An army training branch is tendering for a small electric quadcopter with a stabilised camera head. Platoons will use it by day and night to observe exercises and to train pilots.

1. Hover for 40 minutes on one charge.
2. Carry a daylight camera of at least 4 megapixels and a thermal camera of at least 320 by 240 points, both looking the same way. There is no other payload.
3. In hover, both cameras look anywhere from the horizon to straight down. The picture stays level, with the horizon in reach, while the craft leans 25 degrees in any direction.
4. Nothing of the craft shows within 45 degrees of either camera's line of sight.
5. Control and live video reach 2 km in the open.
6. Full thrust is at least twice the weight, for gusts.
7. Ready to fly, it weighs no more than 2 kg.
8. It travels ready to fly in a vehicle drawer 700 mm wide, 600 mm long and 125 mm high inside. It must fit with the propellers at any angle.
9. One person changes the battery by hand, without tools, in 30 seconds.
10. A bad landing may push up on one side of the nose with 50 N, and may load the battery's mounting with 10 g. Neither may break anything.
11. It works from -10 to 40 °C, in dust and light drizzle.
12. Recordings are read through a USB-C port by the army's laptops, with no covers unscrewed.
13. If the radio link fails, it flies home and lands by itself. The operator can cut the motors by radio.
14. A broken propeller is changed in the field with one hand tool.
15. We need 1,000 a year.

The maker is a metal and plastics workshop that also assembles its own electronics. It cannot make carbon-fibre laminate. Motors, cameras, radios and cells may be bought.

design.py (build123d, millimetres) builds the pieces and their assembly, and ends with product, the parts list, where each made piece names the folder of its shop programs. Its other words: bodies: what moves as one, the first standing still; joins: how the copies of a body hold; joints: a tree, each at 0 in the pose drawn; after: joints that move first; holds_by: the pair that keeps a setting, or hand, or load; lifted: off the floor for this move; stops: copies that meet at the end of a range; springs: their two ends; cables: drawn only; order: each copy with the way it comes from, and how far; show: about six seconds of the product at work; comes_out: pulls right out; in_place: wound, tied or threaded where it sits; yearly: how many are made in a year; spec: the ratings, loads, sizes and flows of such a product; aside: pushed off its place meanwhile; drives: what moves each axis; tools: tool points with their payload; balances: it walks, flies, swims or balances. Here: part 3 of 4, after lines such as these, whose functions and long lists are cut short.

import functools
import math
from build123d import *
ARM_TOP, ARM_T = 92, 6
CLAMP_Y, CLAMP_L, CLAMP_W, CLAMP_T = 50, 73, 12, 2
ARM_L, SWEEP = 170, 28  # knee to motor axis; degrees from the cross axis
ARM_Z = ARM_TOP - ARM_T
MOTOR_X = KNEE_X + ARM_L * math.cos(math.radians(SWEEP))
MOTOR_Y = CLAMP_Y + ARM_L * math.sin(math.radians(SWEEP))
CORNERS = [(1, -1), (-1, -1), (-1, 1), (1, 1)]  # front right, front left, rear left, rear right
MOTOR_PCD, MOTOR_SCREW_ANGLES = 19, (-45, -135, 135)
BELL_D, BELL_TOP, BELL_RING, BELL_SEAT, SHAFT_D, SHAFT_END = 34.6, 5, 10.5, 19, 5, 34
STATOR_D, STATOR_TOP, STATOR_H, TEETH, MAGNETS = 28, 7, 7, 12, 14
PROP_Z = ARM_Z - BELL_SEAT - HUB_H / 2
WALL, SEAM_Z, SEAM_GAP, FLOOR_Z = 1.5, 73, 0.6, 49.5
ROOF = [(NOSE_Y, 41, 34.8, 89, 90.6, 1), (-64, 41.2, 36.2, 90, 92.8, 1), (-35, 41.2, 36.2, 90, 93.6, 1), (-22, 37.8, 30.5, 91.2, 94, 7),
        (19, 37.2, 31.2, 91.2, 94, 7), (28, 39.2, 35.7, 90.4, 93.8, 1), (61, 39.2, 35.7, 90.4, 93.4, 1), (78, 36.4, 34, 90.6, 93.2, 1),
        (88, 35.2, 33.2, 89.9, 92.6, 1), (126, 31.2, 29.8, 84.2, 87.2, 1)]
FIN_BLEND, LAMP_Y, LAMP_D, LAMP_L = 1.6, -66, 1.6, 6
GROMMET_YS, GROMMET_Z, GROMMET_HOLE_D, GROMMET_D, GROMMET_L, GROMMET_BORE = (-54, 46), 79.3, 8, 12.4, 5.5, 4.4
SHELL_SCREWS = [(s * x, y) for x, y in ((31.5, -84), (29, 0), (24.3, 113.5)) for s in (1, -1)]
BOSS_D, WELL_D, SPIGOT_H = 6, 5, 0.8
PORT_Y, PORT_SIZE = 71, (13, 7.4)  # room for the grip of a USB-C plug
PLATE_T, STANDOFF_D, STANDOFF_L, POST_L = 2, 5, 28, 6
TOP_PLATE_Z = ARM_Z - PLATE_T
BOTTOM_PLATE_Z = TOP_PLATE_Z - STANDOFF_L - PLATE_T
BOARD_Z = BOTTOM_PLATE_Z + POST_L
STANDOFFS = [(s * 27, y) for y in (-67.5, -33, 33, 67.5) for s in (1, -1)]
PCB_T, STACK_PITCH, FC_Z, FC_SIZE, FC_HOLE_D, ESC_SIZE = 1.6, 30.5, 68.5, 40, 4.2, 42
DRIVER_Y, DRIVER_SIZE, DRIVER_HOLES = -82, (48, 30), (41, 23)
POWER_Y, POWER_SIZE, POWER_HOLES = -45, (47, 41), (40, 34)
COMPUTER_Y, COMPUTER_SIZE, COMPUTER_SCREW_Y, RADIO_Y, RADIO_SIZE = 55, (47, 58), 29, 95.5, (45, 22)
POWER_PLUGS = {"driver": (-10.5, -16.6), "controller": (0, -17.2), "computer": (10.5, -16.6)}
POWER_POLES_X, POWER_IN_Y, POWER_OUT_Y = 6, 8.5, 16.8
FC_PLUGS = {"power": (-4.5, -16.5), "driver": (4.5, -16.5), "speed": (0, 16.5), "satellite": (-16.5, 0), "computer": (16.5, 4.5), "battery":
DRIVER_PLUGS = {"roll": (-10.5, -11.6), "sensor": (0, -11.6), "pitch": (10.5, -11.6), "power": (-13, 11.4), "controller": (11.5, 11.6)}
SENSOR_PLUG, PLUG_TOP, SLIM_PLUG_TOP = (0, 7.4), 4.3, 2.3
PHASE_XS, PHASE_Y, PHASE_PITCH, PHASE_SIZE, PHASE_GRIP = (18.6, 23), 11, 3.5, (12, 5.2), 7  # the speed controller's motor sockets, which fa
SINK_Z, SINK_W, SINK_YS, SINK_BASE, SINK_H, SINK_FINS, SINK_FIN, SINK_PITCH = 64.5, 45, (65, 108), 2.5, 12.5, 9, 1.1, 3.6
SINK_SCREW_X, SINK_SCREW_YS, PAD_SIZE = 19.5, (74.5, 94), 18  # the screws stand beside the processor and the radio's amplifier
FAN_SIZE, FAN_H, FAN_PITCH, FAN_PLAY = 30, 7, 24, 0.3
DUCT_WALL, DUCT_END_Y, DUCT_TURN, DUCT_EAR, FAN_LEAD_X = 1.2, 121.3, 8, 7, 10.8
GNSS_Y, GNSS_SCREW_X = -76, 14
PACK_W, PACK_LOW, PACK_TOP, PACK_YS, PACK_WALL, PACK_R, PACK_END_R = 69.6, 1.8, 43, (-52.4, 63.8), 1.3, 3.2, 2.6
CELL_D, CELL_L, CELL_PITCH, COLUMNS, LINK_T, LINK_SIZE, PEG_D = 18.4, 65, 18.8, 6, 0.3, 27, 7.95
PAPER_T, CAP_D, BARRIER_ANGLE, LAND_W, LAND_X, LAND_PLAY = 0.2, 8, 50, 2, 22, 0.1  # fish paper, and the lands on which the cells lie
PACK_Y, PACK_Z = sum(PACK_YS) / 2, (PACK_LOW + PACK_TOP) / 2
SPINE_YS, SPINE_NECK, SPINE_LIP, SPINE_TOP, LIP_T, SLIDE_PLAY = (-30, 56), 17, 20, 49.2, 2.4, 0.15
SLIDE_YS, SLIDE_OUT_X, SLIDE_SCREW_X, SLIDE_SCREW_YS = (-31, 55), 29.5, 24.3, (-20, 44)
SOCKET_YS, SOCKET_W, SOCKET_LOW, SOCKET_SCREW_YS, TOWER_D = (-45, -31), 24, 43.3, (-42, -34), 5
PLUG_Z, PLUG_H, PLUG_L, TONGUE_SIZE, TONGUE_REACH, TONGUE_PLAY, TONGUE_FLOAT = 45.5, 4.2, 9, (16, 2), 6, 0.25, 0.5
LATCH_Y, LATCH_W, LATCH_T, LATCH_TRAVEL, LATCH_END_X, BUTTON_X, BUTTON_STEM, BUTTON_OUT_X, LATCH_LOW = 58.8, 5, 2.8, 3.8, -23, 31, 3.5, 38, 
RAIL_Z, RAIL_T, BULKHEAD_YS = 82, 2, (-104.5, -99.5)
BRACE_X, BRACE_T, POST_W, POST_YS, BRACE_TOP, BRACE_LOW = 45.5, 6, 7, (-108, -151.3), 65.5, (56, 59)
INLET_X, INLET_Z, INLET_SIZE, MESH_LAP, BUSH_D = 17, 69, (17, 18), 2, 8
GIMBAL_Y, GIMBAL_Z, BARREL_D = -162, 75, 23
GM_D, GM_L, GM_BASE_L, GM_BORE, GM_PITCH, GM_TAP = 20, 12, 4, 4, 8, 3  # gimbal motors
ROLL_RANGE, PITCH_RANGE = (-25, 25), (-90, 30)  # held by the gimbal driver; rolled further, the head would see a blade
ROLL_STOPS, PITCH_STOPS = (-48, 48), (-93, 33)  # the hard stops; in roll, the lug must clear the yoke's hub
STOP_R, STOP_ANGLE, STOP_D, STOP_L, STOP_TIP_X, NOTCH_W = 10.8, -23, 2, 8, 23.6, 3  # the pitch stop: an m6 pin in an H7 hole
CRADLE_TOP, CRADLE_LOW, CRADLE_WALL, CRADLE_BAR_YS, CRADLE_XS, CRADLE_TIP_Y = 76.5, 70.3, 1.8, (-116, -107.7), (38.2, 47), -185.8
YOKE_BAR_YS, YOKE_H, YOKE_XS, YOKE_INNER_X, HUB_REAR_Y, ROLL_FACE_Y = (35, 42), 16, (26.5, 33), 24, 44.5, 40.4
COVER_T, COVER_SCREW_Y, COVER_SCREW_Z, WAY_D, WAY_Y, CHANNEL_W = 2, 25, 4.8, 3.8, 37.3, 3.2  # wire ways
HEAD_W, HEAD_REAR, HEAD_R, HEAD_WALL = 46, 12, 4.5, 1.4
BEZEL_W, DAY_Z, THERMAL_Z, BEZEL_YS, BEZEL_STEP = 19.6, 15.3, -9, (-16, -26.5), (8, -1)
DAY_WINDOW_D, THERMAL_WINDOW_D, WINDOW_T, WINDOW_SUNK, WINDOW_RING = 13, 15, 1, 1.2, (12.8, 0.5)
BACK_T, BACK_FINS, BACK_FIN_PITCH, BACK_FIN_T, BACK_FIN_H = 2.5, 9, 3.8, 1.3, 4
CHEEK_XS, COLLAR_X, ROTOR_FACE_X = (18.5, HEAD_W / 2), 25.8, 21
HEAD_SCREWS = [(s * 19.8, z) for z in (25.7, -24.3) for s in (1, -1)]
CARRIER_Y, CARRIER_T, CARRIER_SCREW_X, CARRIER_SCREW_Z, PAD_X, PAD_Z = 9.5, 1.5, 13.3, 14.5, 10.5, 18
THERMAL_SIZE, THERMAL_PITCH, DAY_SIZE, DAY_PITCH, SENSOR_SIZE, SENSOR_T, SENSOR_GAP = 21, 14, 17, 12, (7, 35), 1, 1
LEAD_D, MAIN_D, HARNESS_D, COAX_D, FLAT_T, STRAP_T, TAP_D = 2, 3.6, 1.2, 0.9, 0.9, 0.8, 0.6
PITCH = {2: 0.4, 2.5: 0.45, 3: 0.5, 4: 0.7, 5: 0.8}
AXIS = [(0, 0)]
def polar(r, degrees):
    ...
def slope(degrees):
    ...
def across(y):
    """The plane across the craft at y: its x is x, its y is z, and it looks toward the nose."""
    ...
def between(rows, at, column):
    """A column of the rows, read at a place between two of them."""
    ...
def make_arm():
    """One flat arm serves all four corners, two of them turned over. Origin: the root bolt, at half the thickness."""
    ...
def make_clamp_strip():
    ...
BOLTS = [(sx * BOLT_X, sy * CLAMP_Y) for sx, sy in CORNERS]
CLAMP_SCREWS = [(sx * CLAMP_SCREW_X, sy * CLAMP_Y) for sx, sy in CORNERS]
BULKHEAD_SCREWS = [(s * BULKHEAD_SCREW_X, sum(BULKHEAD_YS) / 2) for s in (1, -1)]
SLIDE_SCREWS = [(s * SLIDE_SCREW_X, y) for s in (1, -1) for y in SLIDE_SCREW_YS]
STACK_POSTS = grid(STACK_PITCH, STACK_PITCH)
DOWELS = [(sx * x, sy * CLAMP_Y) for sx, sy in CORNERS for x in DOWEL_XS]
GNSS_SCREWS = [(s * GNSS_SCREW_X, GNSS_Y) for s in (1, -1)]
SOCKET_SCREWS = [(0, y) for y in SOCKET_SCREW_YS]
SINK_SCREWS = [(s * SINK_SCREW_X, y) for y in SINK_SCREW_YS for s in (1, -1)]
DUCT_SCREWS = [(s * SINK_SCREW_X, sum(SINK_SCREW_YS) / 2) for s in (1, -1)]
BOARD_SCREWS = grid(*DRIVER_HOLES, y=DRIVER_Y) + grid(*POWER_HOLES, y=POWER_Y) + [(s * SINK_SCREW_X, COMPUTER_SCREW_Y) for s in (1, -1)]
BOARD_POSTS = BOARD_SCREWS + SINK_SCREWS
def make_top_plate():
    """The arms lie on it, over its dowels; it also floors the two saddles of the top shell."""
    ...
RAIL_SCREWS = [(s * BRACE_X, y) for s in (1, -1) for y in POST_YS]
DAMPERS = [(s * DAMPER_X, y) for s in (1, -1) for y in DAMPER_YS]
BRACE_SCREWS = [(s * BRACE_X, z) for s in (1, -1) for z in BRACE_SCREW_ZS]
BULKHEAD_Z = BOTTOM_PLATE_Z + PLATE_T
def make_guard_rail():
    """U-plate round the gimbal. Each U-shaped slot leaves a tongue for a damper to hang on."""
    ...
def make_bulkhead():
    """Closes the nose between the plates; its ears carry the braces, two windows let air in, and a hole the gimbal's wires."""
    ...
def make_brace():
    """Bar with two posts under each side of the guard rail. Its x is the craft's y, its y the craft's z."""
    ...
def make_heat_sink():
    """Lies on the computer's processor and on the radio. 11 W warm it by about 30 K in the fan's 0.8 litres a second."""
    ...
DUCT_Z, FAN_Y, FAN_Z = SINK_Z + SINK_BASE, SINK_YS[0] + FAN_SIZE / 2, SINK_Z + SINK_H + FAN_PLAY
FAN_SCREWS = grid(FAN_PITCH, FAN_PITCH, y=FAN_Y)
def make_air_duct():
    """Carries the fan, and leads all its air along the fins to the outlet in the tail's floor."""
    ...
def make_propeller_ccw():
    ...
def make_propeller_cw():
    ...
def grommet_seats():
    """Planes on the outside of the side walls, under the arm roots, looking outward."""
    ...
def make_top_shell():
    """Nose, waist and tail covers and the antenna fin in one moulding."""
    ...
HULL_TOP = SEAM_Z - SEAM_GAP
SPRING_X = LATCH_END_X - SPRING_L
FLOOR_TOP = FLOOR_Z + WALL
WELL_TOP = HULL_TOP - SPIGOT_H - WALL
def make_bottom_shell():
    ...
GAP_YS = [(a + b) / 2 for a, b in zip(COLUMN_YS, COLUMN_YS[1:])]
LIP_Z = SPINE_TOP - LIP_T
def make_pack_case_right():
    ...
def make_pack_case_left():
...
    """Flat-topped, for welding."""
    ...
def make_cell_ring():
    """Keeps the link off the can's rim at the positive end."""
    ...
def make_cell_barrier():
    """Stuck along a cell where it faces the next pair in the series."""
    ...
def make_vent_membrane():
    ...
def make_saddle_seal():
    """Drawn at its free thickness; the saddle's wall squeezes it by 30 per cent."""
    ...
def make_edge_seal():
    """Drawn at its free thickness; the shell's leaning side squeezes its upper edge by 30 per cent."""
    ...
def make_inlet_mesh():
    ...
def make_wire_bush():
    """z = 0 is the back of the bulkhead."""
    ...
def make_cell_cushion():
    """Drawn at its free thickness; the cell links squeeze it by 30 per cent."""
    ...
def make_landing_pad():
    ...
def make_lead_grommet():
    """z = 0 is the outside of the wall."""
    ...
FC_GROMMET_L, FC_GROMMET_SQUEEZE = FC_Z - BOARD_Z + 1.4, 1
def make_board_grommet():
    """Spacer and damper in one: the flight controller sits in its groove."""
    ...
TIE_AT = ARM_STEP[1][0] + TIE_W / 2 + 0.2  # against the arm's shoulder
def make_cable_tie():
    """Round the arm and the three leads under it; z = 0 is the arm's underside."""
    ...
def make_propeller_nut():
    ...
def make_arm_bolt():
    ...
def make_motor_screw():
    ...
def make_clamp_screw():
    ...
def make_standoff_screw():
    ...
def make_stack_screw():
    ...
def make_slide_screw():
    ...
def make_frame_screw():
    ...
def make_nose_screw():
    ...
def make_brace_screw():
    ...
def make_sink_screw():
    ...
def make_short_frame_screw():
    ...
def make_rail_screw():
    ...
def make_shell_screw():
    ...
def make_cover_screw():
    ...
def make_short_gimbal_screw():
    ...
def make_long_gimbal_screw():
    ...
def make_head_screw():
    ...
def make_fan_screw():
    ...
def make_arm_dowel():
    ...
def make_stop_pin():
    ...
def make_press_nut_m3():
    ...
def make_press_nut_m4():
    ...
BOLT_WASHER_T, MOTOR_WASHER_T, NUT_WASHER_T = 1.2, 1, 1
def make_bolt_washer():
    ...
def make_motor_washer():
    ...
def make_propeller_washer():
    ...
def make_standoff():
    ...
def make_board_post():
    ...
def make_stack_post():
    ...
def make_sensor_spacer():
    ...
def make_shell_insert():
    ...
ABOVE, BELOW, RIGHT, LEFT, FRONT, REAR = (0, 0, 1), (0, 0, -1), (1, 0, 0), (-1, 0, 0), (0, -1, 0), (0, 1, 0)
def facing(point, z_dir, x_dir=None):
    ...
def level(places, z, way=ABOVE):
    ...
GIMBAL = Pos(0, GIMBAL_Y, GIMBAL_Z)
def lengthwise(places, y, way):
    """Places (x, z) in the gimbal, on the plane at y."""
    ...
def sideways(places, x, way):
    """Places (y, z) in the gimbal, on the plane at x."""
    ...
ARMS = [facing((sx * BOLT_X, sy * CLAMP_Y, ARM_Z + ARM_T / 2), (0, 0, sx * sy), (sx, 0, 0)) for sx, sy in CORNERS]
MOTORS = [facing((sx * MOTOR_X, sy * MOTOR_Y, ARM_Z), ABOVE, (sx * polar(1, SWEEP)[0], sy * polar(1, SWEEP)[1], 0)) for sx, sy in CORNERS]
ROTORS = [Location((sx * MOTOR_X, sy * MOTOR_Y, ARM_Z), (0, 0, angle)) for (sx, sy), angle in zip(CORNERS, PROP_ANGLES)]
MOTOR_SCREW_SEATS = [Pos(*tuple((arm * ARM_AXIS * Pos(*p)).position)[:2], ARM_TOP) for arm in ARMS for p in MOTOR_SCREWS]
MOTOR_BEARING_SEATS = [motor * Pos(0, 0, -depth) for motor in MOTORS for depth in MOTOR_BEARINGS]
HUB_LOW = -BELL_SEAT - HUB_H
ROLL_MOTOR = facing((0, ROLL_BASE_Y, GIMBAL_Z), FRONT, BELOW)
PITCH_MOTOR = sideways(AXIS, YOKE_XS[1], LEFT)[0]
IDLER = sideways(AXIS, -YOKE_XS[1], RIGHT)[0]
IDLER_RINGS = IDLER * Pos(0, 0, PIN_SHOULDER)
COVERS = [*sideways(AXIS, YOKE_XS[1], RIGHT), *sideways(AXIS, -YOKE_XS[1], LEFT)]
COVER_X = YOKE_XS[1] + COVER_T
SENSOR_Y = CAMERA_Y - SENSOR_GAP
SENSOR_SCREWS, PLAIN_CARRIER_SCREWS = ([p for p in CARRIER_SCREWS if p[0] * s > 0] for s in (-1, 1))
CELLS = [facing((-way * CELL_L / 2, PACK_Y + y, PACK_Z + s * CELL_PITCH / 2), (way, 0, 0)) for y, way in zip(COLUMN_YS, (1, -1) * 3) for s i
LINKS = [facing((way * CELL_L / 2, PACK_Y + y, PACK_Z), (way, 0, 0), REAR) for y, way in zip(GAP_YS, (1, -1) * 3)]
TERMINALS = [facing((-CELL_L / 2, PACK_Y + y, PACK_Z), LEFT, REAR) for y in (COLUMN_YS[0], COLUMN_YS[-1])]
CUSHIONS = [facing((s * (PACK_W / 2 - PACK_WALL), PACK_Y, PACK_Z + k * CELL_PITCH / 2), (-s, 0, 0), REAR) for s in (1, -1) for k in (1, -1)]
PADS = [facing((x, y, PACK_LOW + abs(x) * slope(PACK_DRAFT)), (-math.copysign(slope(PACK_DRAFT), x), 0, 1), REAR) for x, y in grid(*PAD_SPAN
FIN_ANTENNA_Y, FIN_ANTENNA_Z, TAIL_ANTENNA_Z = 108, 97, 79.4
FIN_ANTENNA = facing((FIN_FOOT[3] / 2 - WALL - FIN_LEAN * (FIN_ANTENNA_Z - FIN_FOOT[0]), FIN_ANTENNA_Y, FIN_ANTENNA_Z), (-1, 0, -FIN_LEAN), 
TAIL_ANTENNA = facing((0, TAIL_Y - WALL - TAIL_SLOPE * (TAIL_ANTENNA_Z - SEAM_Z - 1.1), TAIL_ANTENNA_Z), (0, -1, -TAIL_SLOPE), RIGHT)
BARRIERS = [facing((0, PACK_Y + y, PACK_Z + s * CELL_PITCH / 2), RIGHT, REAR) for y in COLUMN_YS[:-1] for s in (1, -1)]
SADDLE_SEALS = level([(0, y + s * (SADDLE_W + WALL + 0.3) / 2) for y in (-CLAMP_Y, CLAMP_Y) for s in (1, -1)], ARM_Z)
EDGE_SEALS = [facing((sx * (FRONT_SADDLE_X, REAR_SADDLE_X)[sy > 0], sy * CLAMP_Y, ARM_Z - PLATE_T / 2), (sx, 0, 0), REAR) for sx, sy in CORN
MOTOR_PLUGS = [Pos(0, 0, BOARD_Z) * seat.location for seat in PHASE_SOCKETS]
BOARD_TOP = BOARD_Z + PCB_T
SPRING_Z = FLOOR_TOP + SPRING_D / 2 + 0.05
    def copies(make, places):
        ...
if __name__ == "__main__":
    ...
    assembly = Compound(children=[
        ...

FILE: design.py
        Location((0, 0, TOP_PLATE_Z)) * make_top_plate(),  # Top plate-1
        *copies(make_standoff, level(STANDOFFS, BULKHEAD_Z)),  # Standoff
        *copies(make_standoff_screw, level(STANDOFFS, BOTTOM_PLATE_Z, BELOW) + level(STANDOFFS, ARM_Z)),  # Standoff screw
        *copies(make_board_post, level(BOARD_POSTS, BOTTOM_PLATE_Z)),  # Board post
        *copies(make_stack_post, level(STACK_POSTS, BOTTOM_PLATE_Z)),  # Stack post
        *copies(make_press_nut_m3, level(SLIDE_SCREWS, BULKHEAD_Z) + level(CLAMP_SCREWS, TOP_PLATE_Z, BELOW)),  # Press nut M3
        *copies(make_press_nut_m4, level(BOLTS, TOP_PLATE_Z, BELOW)),  # Press nut M4
        # arms
        *copies(make_arm, ARMS),  # Arm
        *copies(make_arm_dowel, level(DOWELS, TOP_PLATE_Z)),  # Arm dowel
        *copies(make_clamp_strip, level([(0, -CLAMP_Y), (0, CLAMP_Y)], ARM_TOP)),  # Clamp strip
        *copies(make_clamp_screw, level(CLAMP_SCREWS, ARM_TOP + CLAMP_T)),  # Clamp screw
        *copies(make_bolt_washer, level(BOLTS, ARM_TOP + CLAMP_T)),  # Bolt washer
        *copies(make_arm_bolt, level(BOLTS, ARM_TOP + CLAMP_T + BOLT_WASHER_T)),  # Arm bolt
        *copies(make_cable_tie, [motor * Pos(TIE_AT - ARM_L, 0, 0) for motor in MOTORS]),  # Cable tie
        # rotors
        *copies(make_motor_base, MOTORS),  # Motor base
        *copies(make_motor_stator, MOTORS),  # Motor stator
        *copies(make_motor_winding, MOTORS),  # Motor winding
        *copies(make_bearing_outer_ring, MOTOR_BEARING_SEATS),  # Motor bearing outer ring
        *copies(make_bearing_inner_ring, MOTOR_BEARING_SEATS),  # Motor bearing inner ring
        *copies(make_motor_bell, ROTORS),  # Motor bell
        *copies(make_motor_magnets, ROTORS),  # Motor magnets
        *copies(make_motor_washer, MOTOR_SCREW_SEATS),  # Motor washer
        *copies(make_motor_screw, [seat * Pos(0, 0, MOTOR_WASHER_T) for seat in MOTOR_SCREW_SEATS]),  # Motor screw
        *copies(make_propeller_ccw, [rotor * Pos(0, 0, PROP_Z - ARM_Z) for rotor in ROTORS[0::2]]),  # Propeller CCW
        *copies(make_propeller_cw, [rotor * Pos(0, 0, PROP_Z - ARM_Z) for rotor in ROTORS[1::2]]),  # Propeller CW
        *copies(make_propeller_washer, [rotor * facing((0, 0, HUB_LOW), BELOW) for rotor in ROTORS]),  # Propeller washer
        *copies(make_propeller_nut, [rotor * facing((0, 0, HUB_LOW - NUT_WASHER_T), BELOW) for rotor in ROTORS]),  # Propeller nut
        # shells
        Location() * make_top_shell(),  # Top shell-1
        Location() * make_bottom_shell(),  # Bottom shell-1
        *copies(make_shell_insert, level(SHELL_SCREWS, HULL_TOP - SPIGOT_H, BELOW)),  # Shell insert
        *copies(make_shell_screw, level(SHELL_SCREWS, WELL_TOP, BELOW)),  # Shell screw

        *copies(make_lead_grommet, [seat.location for seat in grommet_seats()]),  # Lead grommet
        *copies(make_saddle_seal, SADDLE_SEALS),  # Saddle seal
        *copies(make_edge_seal, EDGE_SEALS),  # Edge seal
        Location((0, LAMP_Y, between(ROOF, LAMP_Y, 4) - 0.1 - LAMP_L)) * make_light_pipe(),  # Light pipe-1
        Location((0, PORT_Y, FLOOR_Z)) * make_port_cap(),  # Port cap-1
        # electronics
        Location((0, DRIVER_Y, BOARD_Z)) * make_gimbal_driver(),  # Gimbal driver-1
        Location((0, POWER_Y, BOARD_Z)) * make_power_board(),  # Power board-1
        Location() * make_battery_socket(),  # Battery socket-1
        Location() * make_socket_tongue(),  # Socket tongue-1
        *copies(make_frame_screw, level(SOCKET_SCREWS, BULKHEAD_Z)),  # Socket screw
        Location((0, 0, BOARD_Z)) * make_speed_controller(),  # Speed controller-1
        *copies(make_motor_plug, MOTOR_PLUGS),  # Motor plug
        Location((0, 0, FC_Z)) * make_flight_controller(),  # Flight controller-1
        *copies(make_board_grommet, level(STACK_POSTS, BOARD_TOP)),  # Board grommet
        *copies(make_stack_screw, level(STACK_POSTS, BOARD_TOP + FC_GROMMET_L - FC_GROMMET_SQUEEZE)),  # Stack screw
        Location((0, COMPUTER_Y, BOARD_Z)) * make_computer(),  # Computer-1
        Location((0, RADIO_Y, BOARD_Z)) * make_radio(),  # Radio-1
        *copies(make_frame_screw, level(BOARD_SCREWS, BOARD_TOP)),  # Board screw
        *copies(make_thermal_pad, level([(0, y) for y in SINK_SCREW_YS], BOARD_Z + CHIP_TOP)),  # Thermal pad
        Location((0, 0, SINK_Z)) * make_heat_sink(),  # Heat sink-1
        *copies(make_sink_screw, level(SINK_SCREWS, DUCT_Z)),  # Sink screw
        Location() * make_air_duct(),  # Air duct-1
        *copies(make_short_frame_screw, level(DUCT_SCREWS, DUCT_Z + DUCT_WALL)),  # Duct screw
        Location((0, FAN_Y, FAN_Z)) * make_fan(),  # Fan-1
        *copies(make_fan_screw, level(FAN_SCREWS, FAN_Z + FAN_H + DUCT_WALL)),  # Fan screw
        Location((0, GNSS_Y, TOP_PLATE_Z)) * make_satellite_receiver(),  # Satellite receiver-1
        *copies(make_short_frame_screw, level(GNSS_SCREWS, TOP_PLATE_Z - PCB_T, BELOW)),  # Receiver screw
        FIN_ANTENNA * make_fin_antenna(),  # Fin antenna-1
        TAIL_ANTENNA * make_tail_antenna(),  # Tail antenna-1
        # nose frame
        across(BULKHEAD_YS[1]).location * make_bulkhead(),  # Bulkhead-1
        *copies(make_inlet_mesh, [facing((s * INLET_X, BULKHEAD_YS[0], INLET_Z), FRONT, RIGHT) for s in (1, -1)]),  # Inlet mesh
        facing((0, BULKHEAD_YS[1], GIMBAL_Z), FRONT) * make_wire_bush(),  # Wire bush-1
        *copies(make_brace, [Plane.YZ.offset(s * BRACE_X - BRACE_T / 2).location for s in (1, -1)]),  # Brace
        *copies(make_brace_screw, [facing((x, BULKHEAD_YS[1], z), REAR) for x, z in BRACE_SCREWS]),  # Brace screw
        Location((0, 0, RAIL_Z)) * make_guard_rail(),  # Guard rail-1
        *copies(make_rail_screw, level(RAIL_SCREWS, RAIL_Z + RAIL_T)),  # Rail screw
        *copies(make_frame_screw, level(BULKHEAD_SCREWS, BOTTOM_PLATE_Z, BELOW)),  # Frame screw
        *copies(make_nose_screw, level(BULKHEAD_SCREWS, ARM_Z)),  # Nose screw
        # gimbal
        *copies(make_damper, [facing((x, y, 0), FRONT, RIGHT) for x, y in DAMPERS]),  # Damper
        Location() * make_cradle(),  # Cradle-1
        *copies(make_gimbal_stator, [ROLL_MOTOR, PITCH_MOTOR]),  # Gimbal stator
        *copies(make_gimbal_rotor, [ROLL_MOTOR, PITCH_MOTOR]),  # Gimbal rotor
        *copies(make_short_gimbal_screw, lengthwise(GM_SCREWS, CRADLE_BAR_YS[1] - GIMBAL_Y, REAR)),  # Roll motor screw
        GIMBAL * make_yoke(),  # Yoke-1
        *copies(make_long_gimbal_screw, lengthwise(GM_SCREWS, YOKE_BAR_YS[0], FRONT)),  # Yoke screw
        *copies(make_yoke_cover, COVERS),  # Yoke cover
        *copies(make_cover_screw, sideways(GM_SCREWS + COVER_SCREWS, COVER_X, RIGHT) + sideways(GM_SCREWS + COVER_SCREWS, -COVER_X, LEFT)),  # Cover screw
        IDLER * make_idler_pin(),  # Idler pin-1
        IDLER_RINGS * make_idler_outer_ring(),  # Idler bearing outer ring-1
        IDLER_RINGS * make_idler_inner_ring(),  # Idler bearing inner ring-1
        sideways(STOP_PIN, -STOP_TIP_X, LEFT)[0] * make_stop_pin(),  # Stop pin-1
        GIMBAL * make_head_back(),  # Head back-1
        *copies(make_short_gimbal_screw, sideways(GM_SCREWS, CHEEK_XS[0], LEFT)),  # Pitch motor screw
        lengthwise(AXIS, CARRIER_Y, FRONT)[0] * make_camera_carrier(),  # Camera carrier-1
        lengthwise([(0, DAY_Z)], CAMERA_Y, FRONT)[0] * make_day_camera(),  # Day camera-1
        lengthwise([(0, THERMAL_Z)], CAMERA_Y, FRONT)[0] * make_thermal_camera(),  # Thermal camera-1
        *copies(make_short_gimbal_screw, lengthwise(DAY_SCREWS + THERMAL_SCREWS, CARRIER_Y, REAR) + lengthwise(PLAIN_CARRIER_SCREWS, CAMERA_Y, FRONT)),  # Camera screw
        *copies(make_sensor_spacer, lengthwise(SENSOR_SCREWS, CAMERA_Y, FRONT)),  # Sensor spacer
        lengthwise([(SENSOR_X, 0)], SENSOR_Y, FRONT)[0] * make_head_sensor_board(),  # Head sensor board-1
        *copies(make_long_gimbal_screw, lengthwise(SENSOR_SCREWS, SENSOR_Y - SENSOR_T, FRONT)),  # Sensor screw
        GIMBAL * make_head_front(),  # Head front-1
        lengthwise([(0, DAY_Z)], BEZEL_YS[0] + WINDOW_SEAT, FRONT)[0] * make_day_window(),  # Day window-1
        lengthwise([(0, THERMAL_Z)], BEZEL_YS[1] + WINDOW_SEAT, FRONT)[0] * make_thermal_window(),  # Thermal window-1
        lengthwise([(0, THERMAL_Z)], BEZEL_YS[1] + WINDOW_SUNK, FRONT)[0] * make_window_ring(),  # Window ring-1
        *copies(make_head_screw, lengthwise(HEAD_SCREWS, HEAD_REAR + BACK_T, REAR)),  # Head screw
        # battery
        *copies(make_battery_slide, [Location((0, SLIDE_Y, 0), (0, 0, turn)) for turn in (0, 180)]),  # Battery slide
        *copies(make_slide_screw, level(SLIDE_SCREWS, SLIDE_LOW, BELOW)),  # Slide screw
        Location((0, LATCH_Y, 0)) * make_latch(),  # Latch-1
        facing((SPRING_X, LATCH_Y, SPRING_Z), RIGHT) * make_latch_spring(),  # Latch spring-1
        Location() * make_pack_case_right(),  # Pack case right-1
        Location() * make_pack_case_left(),  # Pack case left-1
        *copies(make_cell_cushion, CUSHIONS),  # Cell cushion
        *copies(make_cell, CELLS),  # Cell
        *copies(make_cell_ring, [cell * Pos(0, 0, CELL_L - PAPER_T) for cell in CELLS]),  # Cell ring
        *copies(make_cell_barrier, BARRIERS),  # Cell barrier
        *copies(make_cell_link, LINKS),  # Cell link
        *copies(make_cell_terminal, TERMINALS),  # Cell terminal
        Location((0, 0, MONITOR_Z)) * make_pack_monitor(),  # Pack monitor-1
        Location((0, SPINE_YS[0], PLUG_Z)) * make_battery_plug(),  # Battery plug-1
        *copies(make_landing_pad, PADS),  # Landing pad
        facing((-PACK_W / 2, PACK_Y, PACK_Z), LEFT, REAR) * make_vent_membrane(),  # Vent membrane-1
    ])


# ---------------------------------------------------------------- Cables

def cable(d, colour, *corners, bend=3.6):
    """Straight runs between corners, each rounded to so many diameters. A body's name among them holds for the corners after it."""
    body, way = "frame", []
    for corner in corners:
        if isinstance(corner, str):
            body = corner
        else:
            way.append((body, Vector(corner)))
    legs = [(b - a).normalized() for (_, a), (_, b) in zip(way, way[1:])]
    through = [(*way[0], legs[0])]
    for (body, at), before, after in zip(way[1:], legs, legs[1:]):
        back = bend * d * slope(before.get_angle(after) / 2)
        through += [(body, at - before * back, before), (body, at + after * back, after)] if back > 0.2 else [(body, at, (before + after).normalized())]
    through.append((*way[-1], legs[-1]))
    return {"d": d, "finish": f"{colour} rubber", "through": [[body, [round(v, 2) for v in at], [round(v, 3) for v in heading]] for body, at, heading in through]}


def motor_leads(n):
    """Three phases, side by side under the arm, bunched in the grommet, and one above the other outside the standoff, down to their plug."""
    (sx, sy), motor, seat, leads = CORNERS[n], MOTORS[n], grommet_seats()[n], []
    for k in range(3):
        under = lambda u: (motor * Pos(u, -(k - 1) * sx * sy * (LEAD_D + 0.05), -LEAD_D / 2 - 0.05)).position
        u, v = polar(0.58 * LEAD_D, (210, 90, -30)[k])
        bunch = lambda w: seat.from_local_coords((-sx * sy * u, v, w))
        rank, plug = (1, 2, 0)[k], sx * (PHASE_XS[1] + PHASE_GRIP / 2 + 1)
        lane, high, y = sx * (STANDOFFS[0][0] + 4.3), 73.6 + 2.3 * rank, sy * (PHASE_Y + (1 - rank) * PHASE_PITCH)
        leads.append(cable(LEAD_D, "black", under(-8.4), under(TIE_AT - ARM_L), under((28, 18)[sy > 0] - ARM_L), bunch(GROMMET_L + 4), bunch((-11.8, -10.4, -9.3)[k]),
                           (lane, sy * 33, high), (plug, y, high), (plug, y, BOARD_TOP + PHASE_SIZE[1]), bend=3.2))
    return leads


def socket(plugs, name, y, z):
    return Vector(plugs[name][0], y + plugs[name][1], z + PCB_T + PLUG_TOP)


def at_height(point, z):
    return point.X, point.Y, z


def jumper(start, end, z, d=HARNESS_D, colour="black"):
    """A harness that rises from one upright socket and drops into another."""
    return cable(d, colour, start, at_height(start, z), at_height(end, z), end)


POWER_SOCKETS = {name: socket(POWER_PLUGS, name, POWER_Y, BOARD_Z) for name in POWER_PLUGS}
DRIVER_SOCKETS = {name: socket(DRIVER_PLUGS, name, DRIVER_Y, BOARD_Z) for name in DRIVER_PLUGS}
FC_SOCKETS = {name: socket(FC_PLUGS, name, 0, FC_Z) for name in FC_PLUGS}
COMPUTER_FRONT = lambda x: Vector(x, COMPUTER_Y - 26.2, BOARD_TOP + 3)
FAN_SOCKET = Vector(FAN_LEAD_X, COMPUTER_Y + 3.2, BOARD_TOP + 3)
PACK_DATA_X, BOARD_GAP_Y = 10.5, (POWER_Y + POWER_SIZE[1] / 2 - ESC_SIZE / 2) / 2


def antenna_lead(s, *end):
    """Hangs from the top shell with a loop of slack, and is plugged in under the radio once that shell is on."""
    y, z, x = RADIO_Y + 7.5, BOARD_Z - 1, s * (SINK_W / 2 + 4)
    return cable(COAX_D, "grey", (s * 17, y, z), (x, y, z), (x, y - 20, z), (x, y - 20, 82), (x, y, 82), *end)


def in_gimbal(*points):
    return [Vector(0, GIMBAL_Y, GIMBAL_Z) + Vector(p) for p in points]


def through_roll_shaft(x, z):
    """From the bulkhead's bush to the groove in the yoke's cross bar."""
    return [(x, BULKHEAD_YS[1] + 2, GIMBAL_Z + z), (x, ROLL_BASE_Y - 1, GIMBAL_Z + z), "yoke", *in_gimbal((x, WAY_Y, z))]


def to_head(z):
    """On through the yoke's left arm and the idler pin."""
    channel = -YOKE_XS[1] + 1.2
    return [*through_roll_shaft(-0.7, z), *in_gimbal((channel, WAY_Y, z), (channel, 0, z)), "head", *in_gimbal((-CHEEK_XS[0] - 2, 0, z))]


def video(x, z, *end):
    start = COMPUTER_FRONT(x)
    return cable(COAX_D, "grey", start, at_height(start, 81), (x, -30, 81), (x / 4, -75, GIMBAL_Z + z), *to_head(z), *in_gimbal(*end))


def in_pack(d, colour, start, *corners):
    return cable(d, colour, "battery", start, *corners)


def pack_wires():
    """The two main straps and five balancing taps run in the valleys between the cells to the monitor."""
    end, ys, valley, wires = CELL_L / 2 + LINK_T, [PACK_Y + y for y in GAP_YS], MONITOR_Z - 1.6, []
    for y, s, colour in ((ys[0], 1, "black"), (ys[-1], -1, "red")):
        last = [(-12, y, valley), (-9, y + 5.5, MONITOR_Z + 1.3), (-9, MONITOR_YS[0], MONITOR_Z + 1.3)] if s > 0 else [(-12, y, valley), (-8, y, MONITOR_Z)]
        wires.append(in_pack(STRAP_T, colour, (-end - 0.1, y - s * 7, PACK_Z + 16), (-end - 0.1, y, valley), *last))
    for y, s in zip(ys, (1, -1) * 3):
        last = [(s * 12, y, valley), (s * 9, y + 5.5, MONITOR_Z + 1.3), (s * 9, MONITOR_YS[0], MONITOR_Z + 1.3)] if y < MONITOR_YS[0] else [(s * 12, y, valley), (s * 8, y, MONITOR_Z)]
        wires.append(in_pack(TAP_D, "white", (s * end, y, PACK_Z + LINK_SIZE / 2 - 1), (s * end, y, valley), *last))
    back = SPINE_YS[0] + PLUG_L
    wires += [in_pack(MAIN_D, colour, (x, MONITOR_YS[0], MONITOR_Z + 3), (x, back, MONITOR_Z + 3.6)) for x, colour in ((6, "red"), (-6, "black"))]
    return wires + [in_pack(HARNESS_D, "grey", (0, -11, PLUG_Z + 0.5), (0, back, PLUG_Z + 0.5))]


SENSOR_SOCKET = (SENSOR_X + SENSOR_PLUG[0], SENSOR_Y - SENSOR_T - SLIM_PLUG_TOP, SENSOR_PLUG[1])
PITCH_CHANNEL_X = YOKE_XS[1] - 1.2

CABLES = [
    *[lead for n in range(4) for lead in motor_leads(n)],
    *pack_wires(),
    # power board to speed controller, gimbal driver, flight controller and computer
    *[cable(MAIN_D, colour, (s * POWER_POLES_X, POWER_Y + POWER_OUT_Y, BOARD_TOP + MAIN_D / 2), (s * POWER_POLES_X, -ESC_SIZE / 2 + 8, BOARD_TOP + MAIN_D / 2)) for s, colour in ((1, "red"), (-1, "black"))],
    jumper(POWER_SOCKETS["driver"], DRIVER_SOCKETS["power"], 71.5, colour="red"),
    jumper(POWER_SOCKETS["controller"], FC_SOCKETS["power"], 79, colour="red"),
    jumper(POWER_SOCKETS["computer"], COMPUTER_FRONT(10.5), 80.6, colour="red"),
    # flight controller to gimbal driver, computer, speed controller, satellite receiver and battery socket
    cable(HARNESS_D, "black", FC_SOCKETS["driver"], at_height(FC_SOCKETS["driver"], 79), (4.5, -63, 79), at_height(DRIVER_SOCKETS["controller"], 79), DRIVER_SOCKETS["controller"]),
    jumper(FC_SOCKETS["computer"], COMPUTER_FRONT(13.5), 79),
    cable(FLAT_T, "black", FC_SOCKETS["speed"], at_height(FC_SOCKETS["speed"], 78), (0, 24, 78), (0, 24, BOARD_TOP + 1.5), (0, 20.5, BOARD_TOP + 1.5)),
    cable(HARNESS_D, "black", FC_SOCKETS["satellite"], at_height(FC_SOCKETS["satellite"], 79), (-16.5, -52, 79), (-6, GNSS_Y + 14, 81), (-6, GNSS_Y + 7, 81)),
    cable(HARNESS_D, "grey", FC_SOCKETS["battery"], at_height(FC_SOCKETS["battery"], 78.8), (PACK_DATA_X, BOARD_GAP_Y, 78.8), (PACK_DATA_X, BOARD_GAP_Y, FLOOR_TOP + 1.5),
          (PACK_DATA_X, SOCKET_YS[1], FLOOR_TOP + 1.5)),
    # computer to fan and radio, radio to both antennas
    cable(HARNESS_D, "red", FAN_SOCKET, at_height(FAN_SOCKET, FAN_Z + 1), (FAN_LEAD_X, SINK_YS[0], FAN_Z + 1)),
    *[jumper(Vector(x, COMPUTER_Y + 24, BOARD_Z - 1.5), Vector(x, RADIO_Y - 7.5, BOARD_Z - 1.5), BOTTOM_PLATE_Z, colour=colour) for x, colour in ((-1.5, "red"), (0, "black"), (1.5, "grey"))],
    antenna_lead(1, (1, FIN_ANTENNA_Y, 82), (1, FIN_ANTENNA_Y, FIN_ANTENNA_Z - 8)),
    antenna_lead(-1, (-12, 111, 82), TAIL_ANTENNA.position + (-12, -1, 2.6)),
    # gimbal driver to roll motor, pitch motor and head sensor board; computer to both cameras
    cable(HARNESS_D, "black", DRIVER_SOCKETS["roll"], at_height(DRIVER_SOCKETS["roll"], GIMBAL_Z - 2), (0, DRIVER_SOCKETS["roll"].Y, GIMBAL_Z - 2), (0.3, ROLL_BASE_Y, GIMBAL_Z - 2.2)),
    cable(HARNESS_D, "black", DRIVER_SOCKETS["pitch"], at_height(DRIVER_SOCKETS["pitch"], GIMBAL_Z), (0.8, DRIVER_SOCKETS["pitch"].Y, GIMBAL_Z), *through_roll_shaft(0.8, 0)[1:],
          *in_gimbal((PITCH_CHANNEL_X, WAY_Y, 0), (PITCH_CHANNEL_X, 2.6, 0))),
    cable(COAX_D, "black", DRIVER_SOCKETS["sensor"], at_height(DRIVER_SOCKETS["sensor"], GIMBAL_Z - COAX_D), *to_head(-COAX_D),
          *in_gimbal((-15.6, 0, -COAX_D), (SENSOR_SOCKET[0], -4, 2.5), (SENSOR_SOCKET[0], -4, SENSOR_SOCKET[2]), SENSOR_SOCKET)),
    video(-9, 0, (-THERMAL_SIZE / 2, 0, 0)),
    video(-11, COAX_D, (-16, 0, COAX_D), (-10.5, 1.5, 4.6), (-6, 3.5, DAY_Z - DAY_SIZE / 2)),
]


# ---------------------------------------------------------------- The product

def named(piece, *numbers):
    """Copies of a piece: named("Arm", 4) gives the first four, named("Arm", 2, 3) the second to the third."""
    return [f"{piece}-{n}" for n in range(numbers[0] if len(numbers) > 1 else 1, numbers[-1] + 1)]


def own(name, material, finish, **more):
    return {name: {"folder": name.lower().replace(" ", "_"), "material": material, "finish": finish, **more}}


def bought(name, what, finish, material=None, grams=None, **more):
    return {name: {"bought": what, "finish": finish, **({"material": material, "grams": grams} if material else {}), **more}}


def threads(places, d, start, end, male=False):
    return [{"male": male, "d": d, "pitch": PITCH[d], "from": [x, y, start], "to": [x, y, end]} for x, y in places]


def put(names, way, travel):
    return {"put": [names] if isinstance(names, str) else names, "from": list(way), "travel": travel}


def first(*names):
    return {"put": list(names)}


def group(name, *steps):
    return {"group": name, "steps": list(steps)}


def joined(these, those, how):
    """Each of these to the one copy named, or to its partner in a list."""
    return [[a, b, how] for a, b in zip(these, [those] * len(these) if isinstance(those, str) else those)]


GREY, DARK, BLACK = "#6a6b74 plastic", "#55565e anodised aluminium", "blackened steel"
MOTOR = "brushless outrunner motor 2807, 700 KV, 6S, 560 W peak, 240 W continuous"
GIMBAL_MOTOR = "gimbal motor 20 x 12, 12 V, hollow shaft, with 12-bit encoder"
SOCKET = "floating blade battery connector, craft side, 60 A, with three signal contacts"
ROTOR_NAMES = ["front right rotor", "front left rotor", "rear left rotor", "rear right rotor"]
PROPELLERS = ["Propeller CCW-1", "Propeller CW-1", "Propeller CCW-2", "Propeller CW-2"]
SCREWS = {"Arm bolt": "ISO4762 M4x14", "Motor screw": "ISO4762 M3x10", "Clamp screw": "ISO7380 M3x12", "Standoff screw": "ISO7380 M3x6", "Stack screw": "ISO7380 M3x16",
          "Slide screw": "ISO10642 M3x16", "Board screw": "ISO7380 M2.5x6", "Frame screw": "ISO7380 M2.5x6", "Nose screw": "ISO7380 M2.5x8", "Brace screw": "ISO4762 M2.5x10",
          "Sink screw": "ISO7380 M2.5x12", "Shell screw": "ISO4762 M2.5x6", "Cover screw": "ISO10642 M2x5", "Roll motor screw": "ISO4762 M2x5", "Pitch motor screw": "ISO4762 M2x5",
          "Camera screw": "ISO4762 M2x5", "Yoke screw": "ISO4762 M2x8", "Sensor screw": "ISO4762 M2x8", "Head screw": "TAPPING 2.2x9.5", "Fan screw": "TAPPING 2.2x6.5",
          "Duct screw": "ISO7380 M2.5x4", "Socket screw": "ISO7380 M2.5x6", "Rail screw": "ISO7045 M2x6"}


def fixed_parts(n):
    return [f"Motor base-{n}", f"Motor stator-{n}", f"Motor winding-{n}", *named("Motor bearing outer ring", 2 * n - 1, 2 * n)]


def turning_parts(n):
    return [f"Motor bell-{n}", f"Motor magnets-{n}", *named("Motor bearing inner ring", 2 * n - 1, 2 * n)]


def arm_steps(n):
    screws = (3 * n - 2, 3 * n)
    return [group(f"arm {n}", first(f"Arm-{n}"), put(fixed_parts(n) + turning_parts(n), BELOW, 10), put(named("Motor washer", *screws), ABOVE, 5),
                  put(named("Motor screw", *screws), ABOVE, 15), {"put": [f"Cable tie-{n}"], "in_place": "tied"}),
            put(f"@arm {n}", ABOVE, 12)]


def column_steps(n):
    """A pair of cells, with their rings and barriers on, goes onto the strip that is already there, and the next strip onto their other ends."""
    way, steps = (LEFT, RIGHT)[n % 2], []
    for k in (2 * n - 1, 2 * n):
        papers = [put(f"Cell ring-{k}", way, 3), *[put(f"Cell barrier-{k}", REAR, 3)] * (n < COLUMNS)]
        steps += [group(f"cell {k}", first(f"Cell-{k}"), *papers), put(f"@cell {k}", way, 70)]
    return [*steps, put(f"Cell link-{n}" if n < COLUMNS else "Cell terminal-2", way, 5)]


PACK = ["Pack case right-1", "Pack case left-1", *named("Cell cushion", 4), *named("Cell", 12), *named("Cell link", 5), *named("Cell terminal", 2), "Pack monitor-1", "Battery plug-1", *named("Landing pad", 4),
        *named("Cell ring", 12), *named("Cell barrier", 10), "Vent membrane-1"]
PACK_TRAVEL = SLIDE_YS[1] - SPINE_YS[0] + 8

product = {
    "name": "Camera quadcopter",
    "yearly": 1000,
    "balances": True,
    "pieces": {
        **own("Arm", "aluminium 7075-T6", DARK), **own("Clamp strip", "aluminium 7075-T6", DARK),
        **own("Top plate", "aluminium 6061-T6", "#222226 anodised aluminium"), **own("Bottom plate", "aluminium 6061-T6", "#222226 anodised aluminium"),
        **own("Bulkhead", "aluminium 6061-T6", "#222226 anodised aluminium"), **own("Brace", "aluminium 6061-T6", DARK), **own("Guard rail", "aluminium 7075-T6", DARK),
        **own("Heat sink", "aluminium 6063-T6", "aluminium"), **own("Air duct", "ASA", "black plastic"),
        **own("Propeller CCW", "PA6-GF30", GREY), **own("Propeller CW", "PA6-GF30", GREY),
        **own("Top shell", "ASA", GREY), **own("Bottom shell", "ASA", GREY),
        **own("Pack case right", "PC-ABS V0", GREY), **own("Pack case left", "PC-ABS V0", GREY),
        **own("Cell link", "copper", "copper"), **own("Cell terminal", "copper", "copper"),
        **own("Battery slide", "acetal (POM)", "black plastic"), **own("Latch", "acetal (POM)", GREY), **own("Latch spring", "stainless steel 304", "stainless steel"),
        **own("Cradle", "PA6-GF30", GREY), **own("Damper", "silicone", "#8a8a90 rubber"),
        **own("Yoke", "aluminium 6061-T6", DARK), **own("Yoke cover", "aluminium 6061-T6", DARK),
        **own("Idler pin", "aluminium 6061-T6", "aluminium"),
        **own("Head front", "ASA", GREY), **own("Head back", "aluminium 6061-T6", DARK), **own("Camera carrier", "aluminium 6061-T6", "aluminium"),
        **own("Gimbal driver", "FR4", "green"), **own("Power board", "FR4", "green"), **own("Flight controller", "FR4", "green"), **own("Head sensor board", "FR4", "green"),
        # the rotor motor, 60 g in all
        **bought("Motor base", MOTOR, "black paint", "aluminium", 5, threads=threads([polar(MOTOR_PCD / 2, a) for a in (45, *MOTOR_SCREW_ANGLES)], 3, 0, -MOTOR_FOOT_T)),
        **bought("Motor stator", MOTOR, BLACK, "steel", 13), **bought("Motor winding", MOTOR, "#4a2c1c paint", "copper", 12),

        **bought("Motor bearing outer ring", MOTOR, "steel", "steel", 1.2), **bought("Motor bearing inner ring", MOTOR, "steel", "steel", 0.6),
        **bought("Motor bell", MOTOR, DARK, "steel", 17, threads=threads(AXIS, 5, -PROP_THREAD, -SHAFT_END, male=True)),
        **bought("Motor magnets", MOTOR, BLACK, "steel", 9.5),
        **bought("Gimbal stator", GIMBAL_MOTOR, "black paint", "aluminium", 7, threads=threads(GM_SCREWS, 2, 0, GM_TAP + 0.7)),
        **bought("Gimbal rotor", GIMBAL_MOTOR, "black paint", "steel", 6, threads=threads(GM_SCREWS, 2, GM_L, GM_L - GM_TAP - 0.3)),
        **bought("Idler bearing outer ring", "BEARING 688", "steel"), **bought("Idler bearing inner ring", "BEARING 688", "steel"),
        **bought("Day camera", "daylight camera module 5 MP with M12 lens, 5 V 1 W", "black plastic", "plastic", 9, threads=threads(DAY_FEET, 2, 0, 4)),
        **bought("Thermal camera", "thermal camera core 384 x 288 with 7 mm lens, 5 V 0.8 W", "black paint", "aluminium", 21, threads=threads(THERMAL_FEET, 2, 0, 4)),
        **bought("Day window", "coated glass window 13 x 1", "#08080e glass", "glass", 0.3),
        **bought("Thermal window", "coated germanium window 15 x 1", "#e4e4ea paint", "glass", 0.9),
        **bought("Window ring", "adhesive lens mask 15 x 12.8", "black plastic", "plastic", 0.03),
        **bought("Light pipe", "light pipe 1.6 x 6", "#18181c plastic", "plastic", 0.01),
        **bought("Speed controller", "four-channel brushless speed controller, 6S, 45 A a channel, with keyed three-pole sockets", "#1c2a48 plastic", "FR4", 16),
        **bought("Motor plug", "keyed three-pole angled motor plug, 15 A, 30 A peak", "#e0b020 plastic", "plastic", 1),
        **bought("Computer", "computer module with video encoder, storage and USB-C port, 12 V 7 W", "#1d5a34 plastic", "FR4", 32),
        **bought("Port cap", "rubber dust cap for a USB-C port", "black rubber", "rubber", 0.2),
        **bought("Thermal pad", "adhesive thermal pad 18 x 18 x 1", "#7fb2d8 rubber", "silicone", 1),
        **bought("Fan", "fan 30 x 30 x 7, 5 V 0.6 W", "black plastic", "plastic", 6),
        **bought("Satellite receiver", "GNSS receiver with patch antenna and compass, 5 V 0.2 W", "#c9a58c plastic", "FR4", 12),
        **bought("Radio", "digital video and control radio module, 12 V 5 W", "aluminium", "FR4", 18),
        **bought("Fin antenna", "adhesive printed antenna 14 x 19", "black plastic", "FR4", 0.5),
        **bought("Tail antenna", "adhesive printed antenna 36 x 10", "black plastic", "FR4", 0.7),
        **bought("Battery socket", SOCKET, "black plastic", "plastic", 6, threads=threads(SOCKET_SCREWS, 2.5, BOTTOM_PLATE_Z, BOTTOM_PLATE_Z - SOCKET_TAP)),
        **bought("Socket tongue", SOCKET, "black plastic", "plastic", 1.5),
        **bought("Battery plug", "blade battery connector, pack side, 60 A, with three signal contacts", "black plastic", "plastic", 3),
        **bought("Pack monitor", "6S lithium protection and balancing board with fuel gauge, precharge, thermistor and 60 A fuse", "#1d5a34 plastic", "FR4", 16),
        **bought("Cell", "lithium-ion cell 18650 with silicon anode, flat top, 3.6 V 4.1 Ah, 12 A continuous, 20 A for 30 s", "#7fb6dc plastic", "steel", 48),
        **bought("Cell ring", "adhesive fish-paper ring for 18650 cells", "#2f7d5a paint", "card", 0.05),
        **bought("Cell barrier", "adhesive fish-paper tape 8 x 0.2", "#2f7d5a paint", "card", 0.1),
        **bought("Vent membrane", "adhesive venting membrane 86 x 10, which lifts off at 0.1 bar", GREY, "plastic", 0.1),
        **bought("Saddle seal", "adhesive foam tape 3 x 1", "black foam", "foam", 0.04), **bought("Edge seal", "adhesive foam tape 2 x 2", "black foam", "foam", 0.02),
        **bought("Inlet mesh", "adhesive water-repellent vent mesh 21 x 22", "black plastic", "plastic", 0.05),
        **bought("Wire bush", "rubber cable bush for an 8 mm hole", "black rubber", "rubber", 0.2),
        **bought("Cell cushion", "adhesive foam tape 6 x 1", "black foam", "foam", 0.1),
        **bought("Landing pad", "FOOT 10x2", "black rubber"),
        **bought("Lead grommet", "slit conical cable grommet for an 8 mm hole", "#55565e rubber", "rubber", 0.4),
        **bought("Board grommet", "M3 silicone damping grommet for flight controllers", "#3060c0 rubber", "silicone", 0.2),
        **bought("Cable tie", "cable tie 2.5 mm", "#55565e plastic", "PA6", 0.1, flexible=True),
        **bought("Standoff", "round aluminium standoff M3 x 28", "aluminium", "aluminium", 1.1, threads=threads(AXIS, 3, 0, STANDOFF_L)),
        **bought("Board post", "STANDOFF M2.5x6", "steel"), **bought("Stack post", "STANDOFF M3x6", "steel"),
        **bought("Press nut M3", "CLINCH M3", "steel"), **bought("Press nut M4", "CLINCH M4", "steel"), **bought("Shell insert", "INSERT M2.5x4", "brass"),
        **bought("Bolt washer", "DIN 7980 spring washer M4", BLACK, "steel", 0.2), **bought("Motor washer", "DIN 7980 spring washer M3", BLACK, "steel", 0.1),
        **bought("Propeller washer", "ISO7089 M5", "stainless steel"), **bought("Propeller nut", "ISO7040 M5", "stainless steel"),
        **bought("Arm dowel", "ISO2338 3x6", "stainless steel"), **bought("Stop pin", "ISO2338 2x8", "stainless steel"),
        **bought("Receiver screw", "ISO7380 M2.5x4", "stainless steel"),  # not magnetic, beside the compass
        **bought("Sensor spacer", "nylon spacer 2.2 x 4 x 1", "white plastic", "PA6", 0.01),
        **{name: {"bought": what, "finish": BLACK} for name, what in SCREWS.items()},
    },
    "bodies": {
        "frame": ["Bottom plate-1"],
        **{name: [*turning_parts(n), PROPELLERS[n - 1], f"Propeller washer-{n}", f"Propeller nut-{n}"] for n, name in enumerate(ROTOR_NAMES, 1)},
        "yoke": ["Yoke-1", "Gimbal rotor-1", "Gimbal stator-2", *named("Yoke screw", 4), *named("Yoke cover", 2), *named("Cover screw", 12), "Idler pin-1", "Idler bearing inner ring-1", "Stop pin-1"],
        "head": ["Head back-1", "Head front-1", "Gimbal rotor-2", "Idler bearing outer ring-1", *named("Pitch motor screw", 4), "Camera carrier-1", "Day camera-1", "Thermal camera-1",
                 *named("Camera screw", 6), *named("Sensor spacer", 2), "Head sensor board-1", *named("Sensor screw", 2), "Day window-1", "Thermal window-1", "Window ring-1", *named("Head screw", 4)],
        "battery": PACK,
        "latch": ["Latch-1"],
    },
    # Every machine screw goes in with thread-locking compound, which has no join of its own
    "joins": [
        *joined(named("Board post", 14) + named("Stack post", 4) + named("Press nut M3", 4), "Bottom plate-1", "press"),
        *joined(named("Press nut M3", 5, 8) + named("Press nut M4", 4) + named("Arm dowel", 8), "Top plate-1", "press"),
        *joined(named("Saddle seal", 4) + named("Edge seal", 4), "Top plate-1", "glue"), *joined(named("Inlet mesh", 2), "Bulkhead-1", "glue"),
        ["Wire bush-1", "Bulkhead-1", "press"], ["Port cap-1", "Bottom shell-1", "press"], *joined(named("Motor plug", 4), "Speed controller-1", "press"),
        *joined(named("Shell insert", 6), "Top shell-1", "press"),  # knurled, and pressed in hot
        *joined(named("Lead grommet", 4), "Top shell-1", "snap"),
        *joined(named("Board grommet", 4), "Flight controller-1", "snap"), *joined(named("Cable tie", 4), named("Arm", 4), "tie"),
        ["Battery socket-1", "Power board-1", "solder"], *joined(named("Thermal pad", 2), ["Computer-1", "Radio-1"], "glue"),
        *joined(["Fin antenna-1", "Tail antenna-1", "Light pipe-1"], "Top shell-1", "glue"),
        *joined(named("Damper", 4), "Guard rail-1", "snap"), *joined(named("Damper", 4), "Cradle-1", "snap"),
        ["Stop pin-1", "Yoke-1", "press"], ["Idler bearing outer ring-1", "Head back-1", "glue"], ["Idler bearing inner ring-1", "Idler pin-1", "press"],
        *joined(["Day window-1", "Thermal window-1"], "Head front-1", "glue"), ["Window ring-1", "Thermal window-1", "glue"],
        *joined(named("Cell ring", 12), named("Cell", 12), "glue"), *joined(named("Cell barrier", 10), named("Cell", 10), "glue"),
        *[[cell, f"Cell link-{n}", "weld"] for n in range(1, 6) for cell in named("Cell", 2 * n - 1, 2 * n + 2)],
        *joined(named("Cell", 2), "Cell terminal-1", "weld"), *joined(named("Cell", 11, 12), "Cell terminal-2", "weld"),
        ["Pack case left-1", "Pack case right-1", "weld"], ["Vent membrane-1", "Pack case left-1", "glue"],
        *joined(named("Cell cushion", 2), "Pack case right-1", "glue"), *joined(named("Cell cushion", 3, 4), "Pack case left-1", "glue"),
        *joined(named("Landing pad", 4), ["Pack case right-1", "Pack case left-1", "Pack case left-1", "Pack case right-1"], "glue"),
    ],
    "joints": [
        *[{"name": name, "type": "hinge", "on": "frame", "moves": name, "at": [sx * MOTOR_X, sy * MOTOR_Y, ARM_Z - STATOR_TOP], "axis": [0, 0, -sx * sy]} for name, (sx, sy) in zip(ROTOR_NAMES, CORNERS)],
        {"name": "gimbal roll", "type": "hinge", "on": "frame", "moves": "yoke", "at": [0, GIMBAL_Y + ROLL_FACE_Y, GIMBAL_Z], "axis": list(REAR), "range": list(ROLL_RANGE)},
        {"name": "gimbal pitch", "type": "hinge", "on": "yoke", "moves": "head", "at": [0, GIMBAL_Y, GIMBAL_Z], "axis": list(LEFT), "range": list(PITCH_RANGE)},
        {"name": "latch", "type": "slide", "on": "frame", "moves": "latch", "at": [0, LATCH_Y, SPRING_Z], "axis": list(LEFT), "range": [0, LATCH_TRAVEL]},
        {"name": "battery", "type": "slide", "on": "frame", "moves": "battery", "at": [0, SLIDE_Y, LIP_Z], "axis": list(REAR), "range": [0, PACK_TRAVEL],
         "comes_out": True, "after": {"latch": LATCH_TRAVEL}, "holds_by": ["Latch-1", "Pack case left-1"], "lifted": True},
    ],
    "stops": [
        *[{"joint": "gimbal roll", "at": at, "between": ["Yoke-1", "Cradle-1"]} for at in ROLL_STOPS],
        *[{"joint": "gimbal pitch", "at": at, "between": ["Head back-1", "Stop pin-1"]} for at in PITCH_STOPS],
        *[{"joint": "latch", "at": at, "between": ["Latch-1", "Bottom shell-1"]} for at in (0, LATCH_TRAVEL)],
        {"joint": "battery", "at": 0, "between": ["Pack case right-1", "Bottom shell-1"]},
    ],
    "springs": [{"copy": "Latch spring-1", "from": ["frame", [SPRING_X, LATCH_Y, SPRING_Z]], "to": ["latch", [LATCH_END_X, LATCH_Y, SPRING_Z]]}],
    "drives": [  # all direct; a rotor needs 0.06 N m in hover and 0.15 at full speed, the head's weight 0.003
        *[{"joint": name, "by": [f"Motor stator-{n}", f"Motor bell-{n}"], "rated": 0.15, "peak": 0.35, "speed": 60000, "brake": False} for n, name in enumerate(ROTOR_NAMES, 1)],
        *[{"joint": name, "by": [f"Gimbal stator-{n}", f"Gimbal rotor-{n}"], "rated": 0.02, "peak": 0.04, "speed": 100, "brake": False} for n, name in enumerate(("gimbal roll", "gimbal pitch"), 1)],
    ],
    "tools": [{"on": "Head front-1", "at": [0, GIMBAL_Y + BEZEL_YS[0], GIMBAL_Z + DAY_Z], "payload_kg": 0}],
    # Rails: 21.6 V from the cells through the pack monitor's fuse and switches, 12 AWG leads, the blade connector and the power board:
    #   10 A in hover (5 A a cell), 40 A with all four rotors at full speed (20 A a cell; thrust is then 2.6 times the weight).
    #   The flight controller, reading the shunts, allows 40 A for 30 s and 24 A without end, which is what the cells bear;
    #   12 V 2 A and 5 V 2 A from the power board's two converters;
    #   3.3 V from a regulator on the flight controller, and one on the gimbal driver, which also feeds the encoders and the head sensor board.
    # Pack monitor: flight controller, by the connector's signal contacts. It reports cell voltages, charge and temperature, so that the craft eases off and lands
    #   before a limit is reached. Its switches close, through the precharge, only once the last and shortest contact has mated.
    # Rotor motors: each on a channel of the speed controller (21.6 V, 45 A) by three 16 AWG PTFE leads and a keyed plug: 5 A a phase in hover, 12 A at full speed,
    #   26 A at peak torque, for the hundredths of a second in which a rotor speeds up. They have no brakes or encoders.
    # Speed controller: flight controller, by a flat lead with eight-pole JST SH plugs, which fit no other socket; the satellite receiver's has six poles.
    # Gimbal motors (12 V, 0.6 A) and their encoders: a bridge and an input each on the gimbal driver, by the roll and pitch harnesses.
    # Head sensor board: gimbal driver, by the sensor harness. Cameras (5 V): computer, by the video coax. Fan (5 V): computer. Radio (12 V): computer.
    #   Every lead of the gimbal has a slim plug at its outer end (JST SUR or micro-coax, 3 x 1.4 in section), which is threaded lengthwise
    #   through bush, roll shaft, corner hole and idler pin before the covers go on; silicone holds the leads in the yoke's groove.
    # Satellite receiver and compass (5 V): flight controller, which carries the gyroscopes, accelerometers and barometer.
    # Service: the computer's USB-C port gives the recordings, and loads the flight controller and the gimbal driver through their serial lines.
    # Stop: the operator's motor cut stops the speed controller, as does the loss of the flight controller's signal. If the radio link is lost,
    #   the craft flies home and lands. Pulling the battery isolates everything.
    "cables": CABLES,
    "order": [
        first("Bottom plate-1"),
        put(named("Board post", 14) + named("Stack post", 4), BELOW, 10), put(named("Press nut M3", 4), ABOVE, 5),
        put(named("Standoff", 8), ABOVE, 10), put(named("Standoff screw", 8), BELOW, 10),
        put(["Battery socket-1", "Socket tongue-1"], BELOW, 12), put(named("Socket screw", 2), ABOVE, 10),
        put(["Power board-1", "Gimbal driver-1", "Speed controller-1", "Computer-1", "Radio-1"], ABOVE, 30), put(named("Board screw", 10), ABOVE, 10),
        group("flight controller", first("Flight controller-1"), put(named("Board grommet", 4), BELOW, 6)), put("@flight controller", ABOVE, 25), put(named("Stack screw", 4), ABOVE, 20),
        put(named("Thermal pad", 2), ABOVE, 25), put("Heat sink-1", ABOVE, 25), put(named("Sink screw", 4), ABOVE, 15),
        group("duct", first("Air duct-1"), put("Fan-1", BELOW, 20), put(named("Fan screw", 4), ABOVE, 10)), put("@duct", ABOVE, 20), put(named("Duct screw", 2), ABOVE, 20),
        group("nose",
              group("yoke",
                    first("Yoke-1"), put("Stop pin-1", LEFT, 10), put(["Gimbal stator-1", "Gimbal rotor-1"], REAR, 10), put(named("Yoke screw", 4), FRONT, 12), put("Head back-1", FRONT, 35),
                    group("pitch motor", first("Yoke cover-1"), put(["Gimbal stator-2", "Gimbal rotor-2"], LEFT, 5), put(named("Cover screw", 4), RIGHT, 8)),
                    put("@pitch motor", RIGHT, 15), put(named("Cover screw", 5, 6), RIGHT, 8), put(named("Pitch motor screw", 4), LEFT, 60),
                    group("idler", first("Idler pin-1"), put(["Idler bearing outer ring-1", "Idler bearing inner ring-1"], RIGHT, 8)), put("@idler", LEFT, 14),
                    put("Yoke cover-2", LEFT, 5), put(named("Cover screw", 7, 12), LEFT, 8),
                    group("cameras", first("Camera carrier-1"), put(["Day camera-1", "Thermal camera-1"], FRONT, 5), put(named("Camera screw", 4), REAR, 8)),
                    put("@cameras", FRONT, 25), put(named("Camera screw", 5, 6), FRONT, 8),
                    put(named("Sensor spacer", 2), FRONT, 25), put("Head sensor board-1", FRONT, 35), put(named("Sensor screw", 2), FRONT, 10),
                    group("head front", first("Head front-1"), put(["Day window-1", "Thermal window-1"], FRONT, 5), put("Window ring-1", FRONT, 5)),
                    put("@head front", FRONT, 40), put(named("Head screw", 4), REAR, 12)),
              first("Cradle-1"), put("@yoke", FRONT, 85), put(named("Roll motor screw", 4), REAR, 8),
              group("rail", first("Guard rail-1"), {"put": named("Damper", 4), "in_place": "threaded"}),  # each loop is stretched and hooked over its tongue
              put("@rail", ABOVE, 35),
              put(named("Brace", 2), BELOW, 30), put(named("Rail screw", 4), ABOVE, 8),
              group("bulkhead", first("Bulkhead-1"), put(named("Inlet mesh", 2), FRONT, 3), put("Wire bush-1", REAR, 6)), put("@bulkhead", REAR, 10), put(named("Brace screw", 4), REAR, 12)),
        put("@nose", ABOVE, 35), put(named("Frame screw", 2), BELOW, 8),
        group("top plate", first("Top plate-1"), put(named("Press nut M3", 5, 8) + named("Press nut M4", 4), BELOW, 5), put(named("Arm dowel", 8), ABOVE, 5),
              put("Satellite receiver-1", BELOW, 8), put(named("Receiver screw", 2), BELOW, 8), put(named("Saddle seal", 4), ABOVE, 3),
              *[put(f"Edge seal-{n}", (sx, 0, 0), 3) for n, (sx, _) in enumerate(CORNERS, 1)]),
        put("@top plate", ABOVE, 10), put(named("Standoff screw", 9, 16) + named("Nose screw", 2), ABOVE, 10),
        group("top shell", first("Top shell-1"), put(named("Shell insert", 6), BELOW, 6), put(["Fin antenna-1", "Tail antenna-1", "Light pipe-1"], BELOW, 40),
              *[put(f"Lead grommet-{n}", seat.z_dir, 6) for n, seat in enumerate(grommet_seats(), 1)]),
        put("@top shell", ABOVE, 40),
        *[step for n in range(1, 5) for step in arm_steps(n)],
        put(named("Clamp strip", 2), ABOVE, 8), put(named("Clamp screw", 4), ABOVE, 15), put(named("Bolt washer", 4), ABOVE, 5), put(named("Arm bolt", 4), ABOVE, 18),
        # with the bottom shell still off, each motor's leads are laid into their slit grommet, and plugged in through the open side
        *[put(f"Motor plug-{n}", (sx, 0, 0), 25) for n, (sx, _) in enumerate(CORNERS, 1)],
        group("bottom shell", first("Bottom shell-1"), {"put": ["Latch-1"], "path": [[-LATCH_TRAVEL, 0, 0], [0, 0, 30]]}, put("Latch spring-1", ABOVE, 25)),
        put("@bottom shell", BELOW, 35), put(named("Shell screw", 6), BELOW, 30), put("Port cap-1", BELOW, 5), put(named("Battery slide", 2), BELOW, 10), put(named("Slide screw", 4), BELOW, 20),
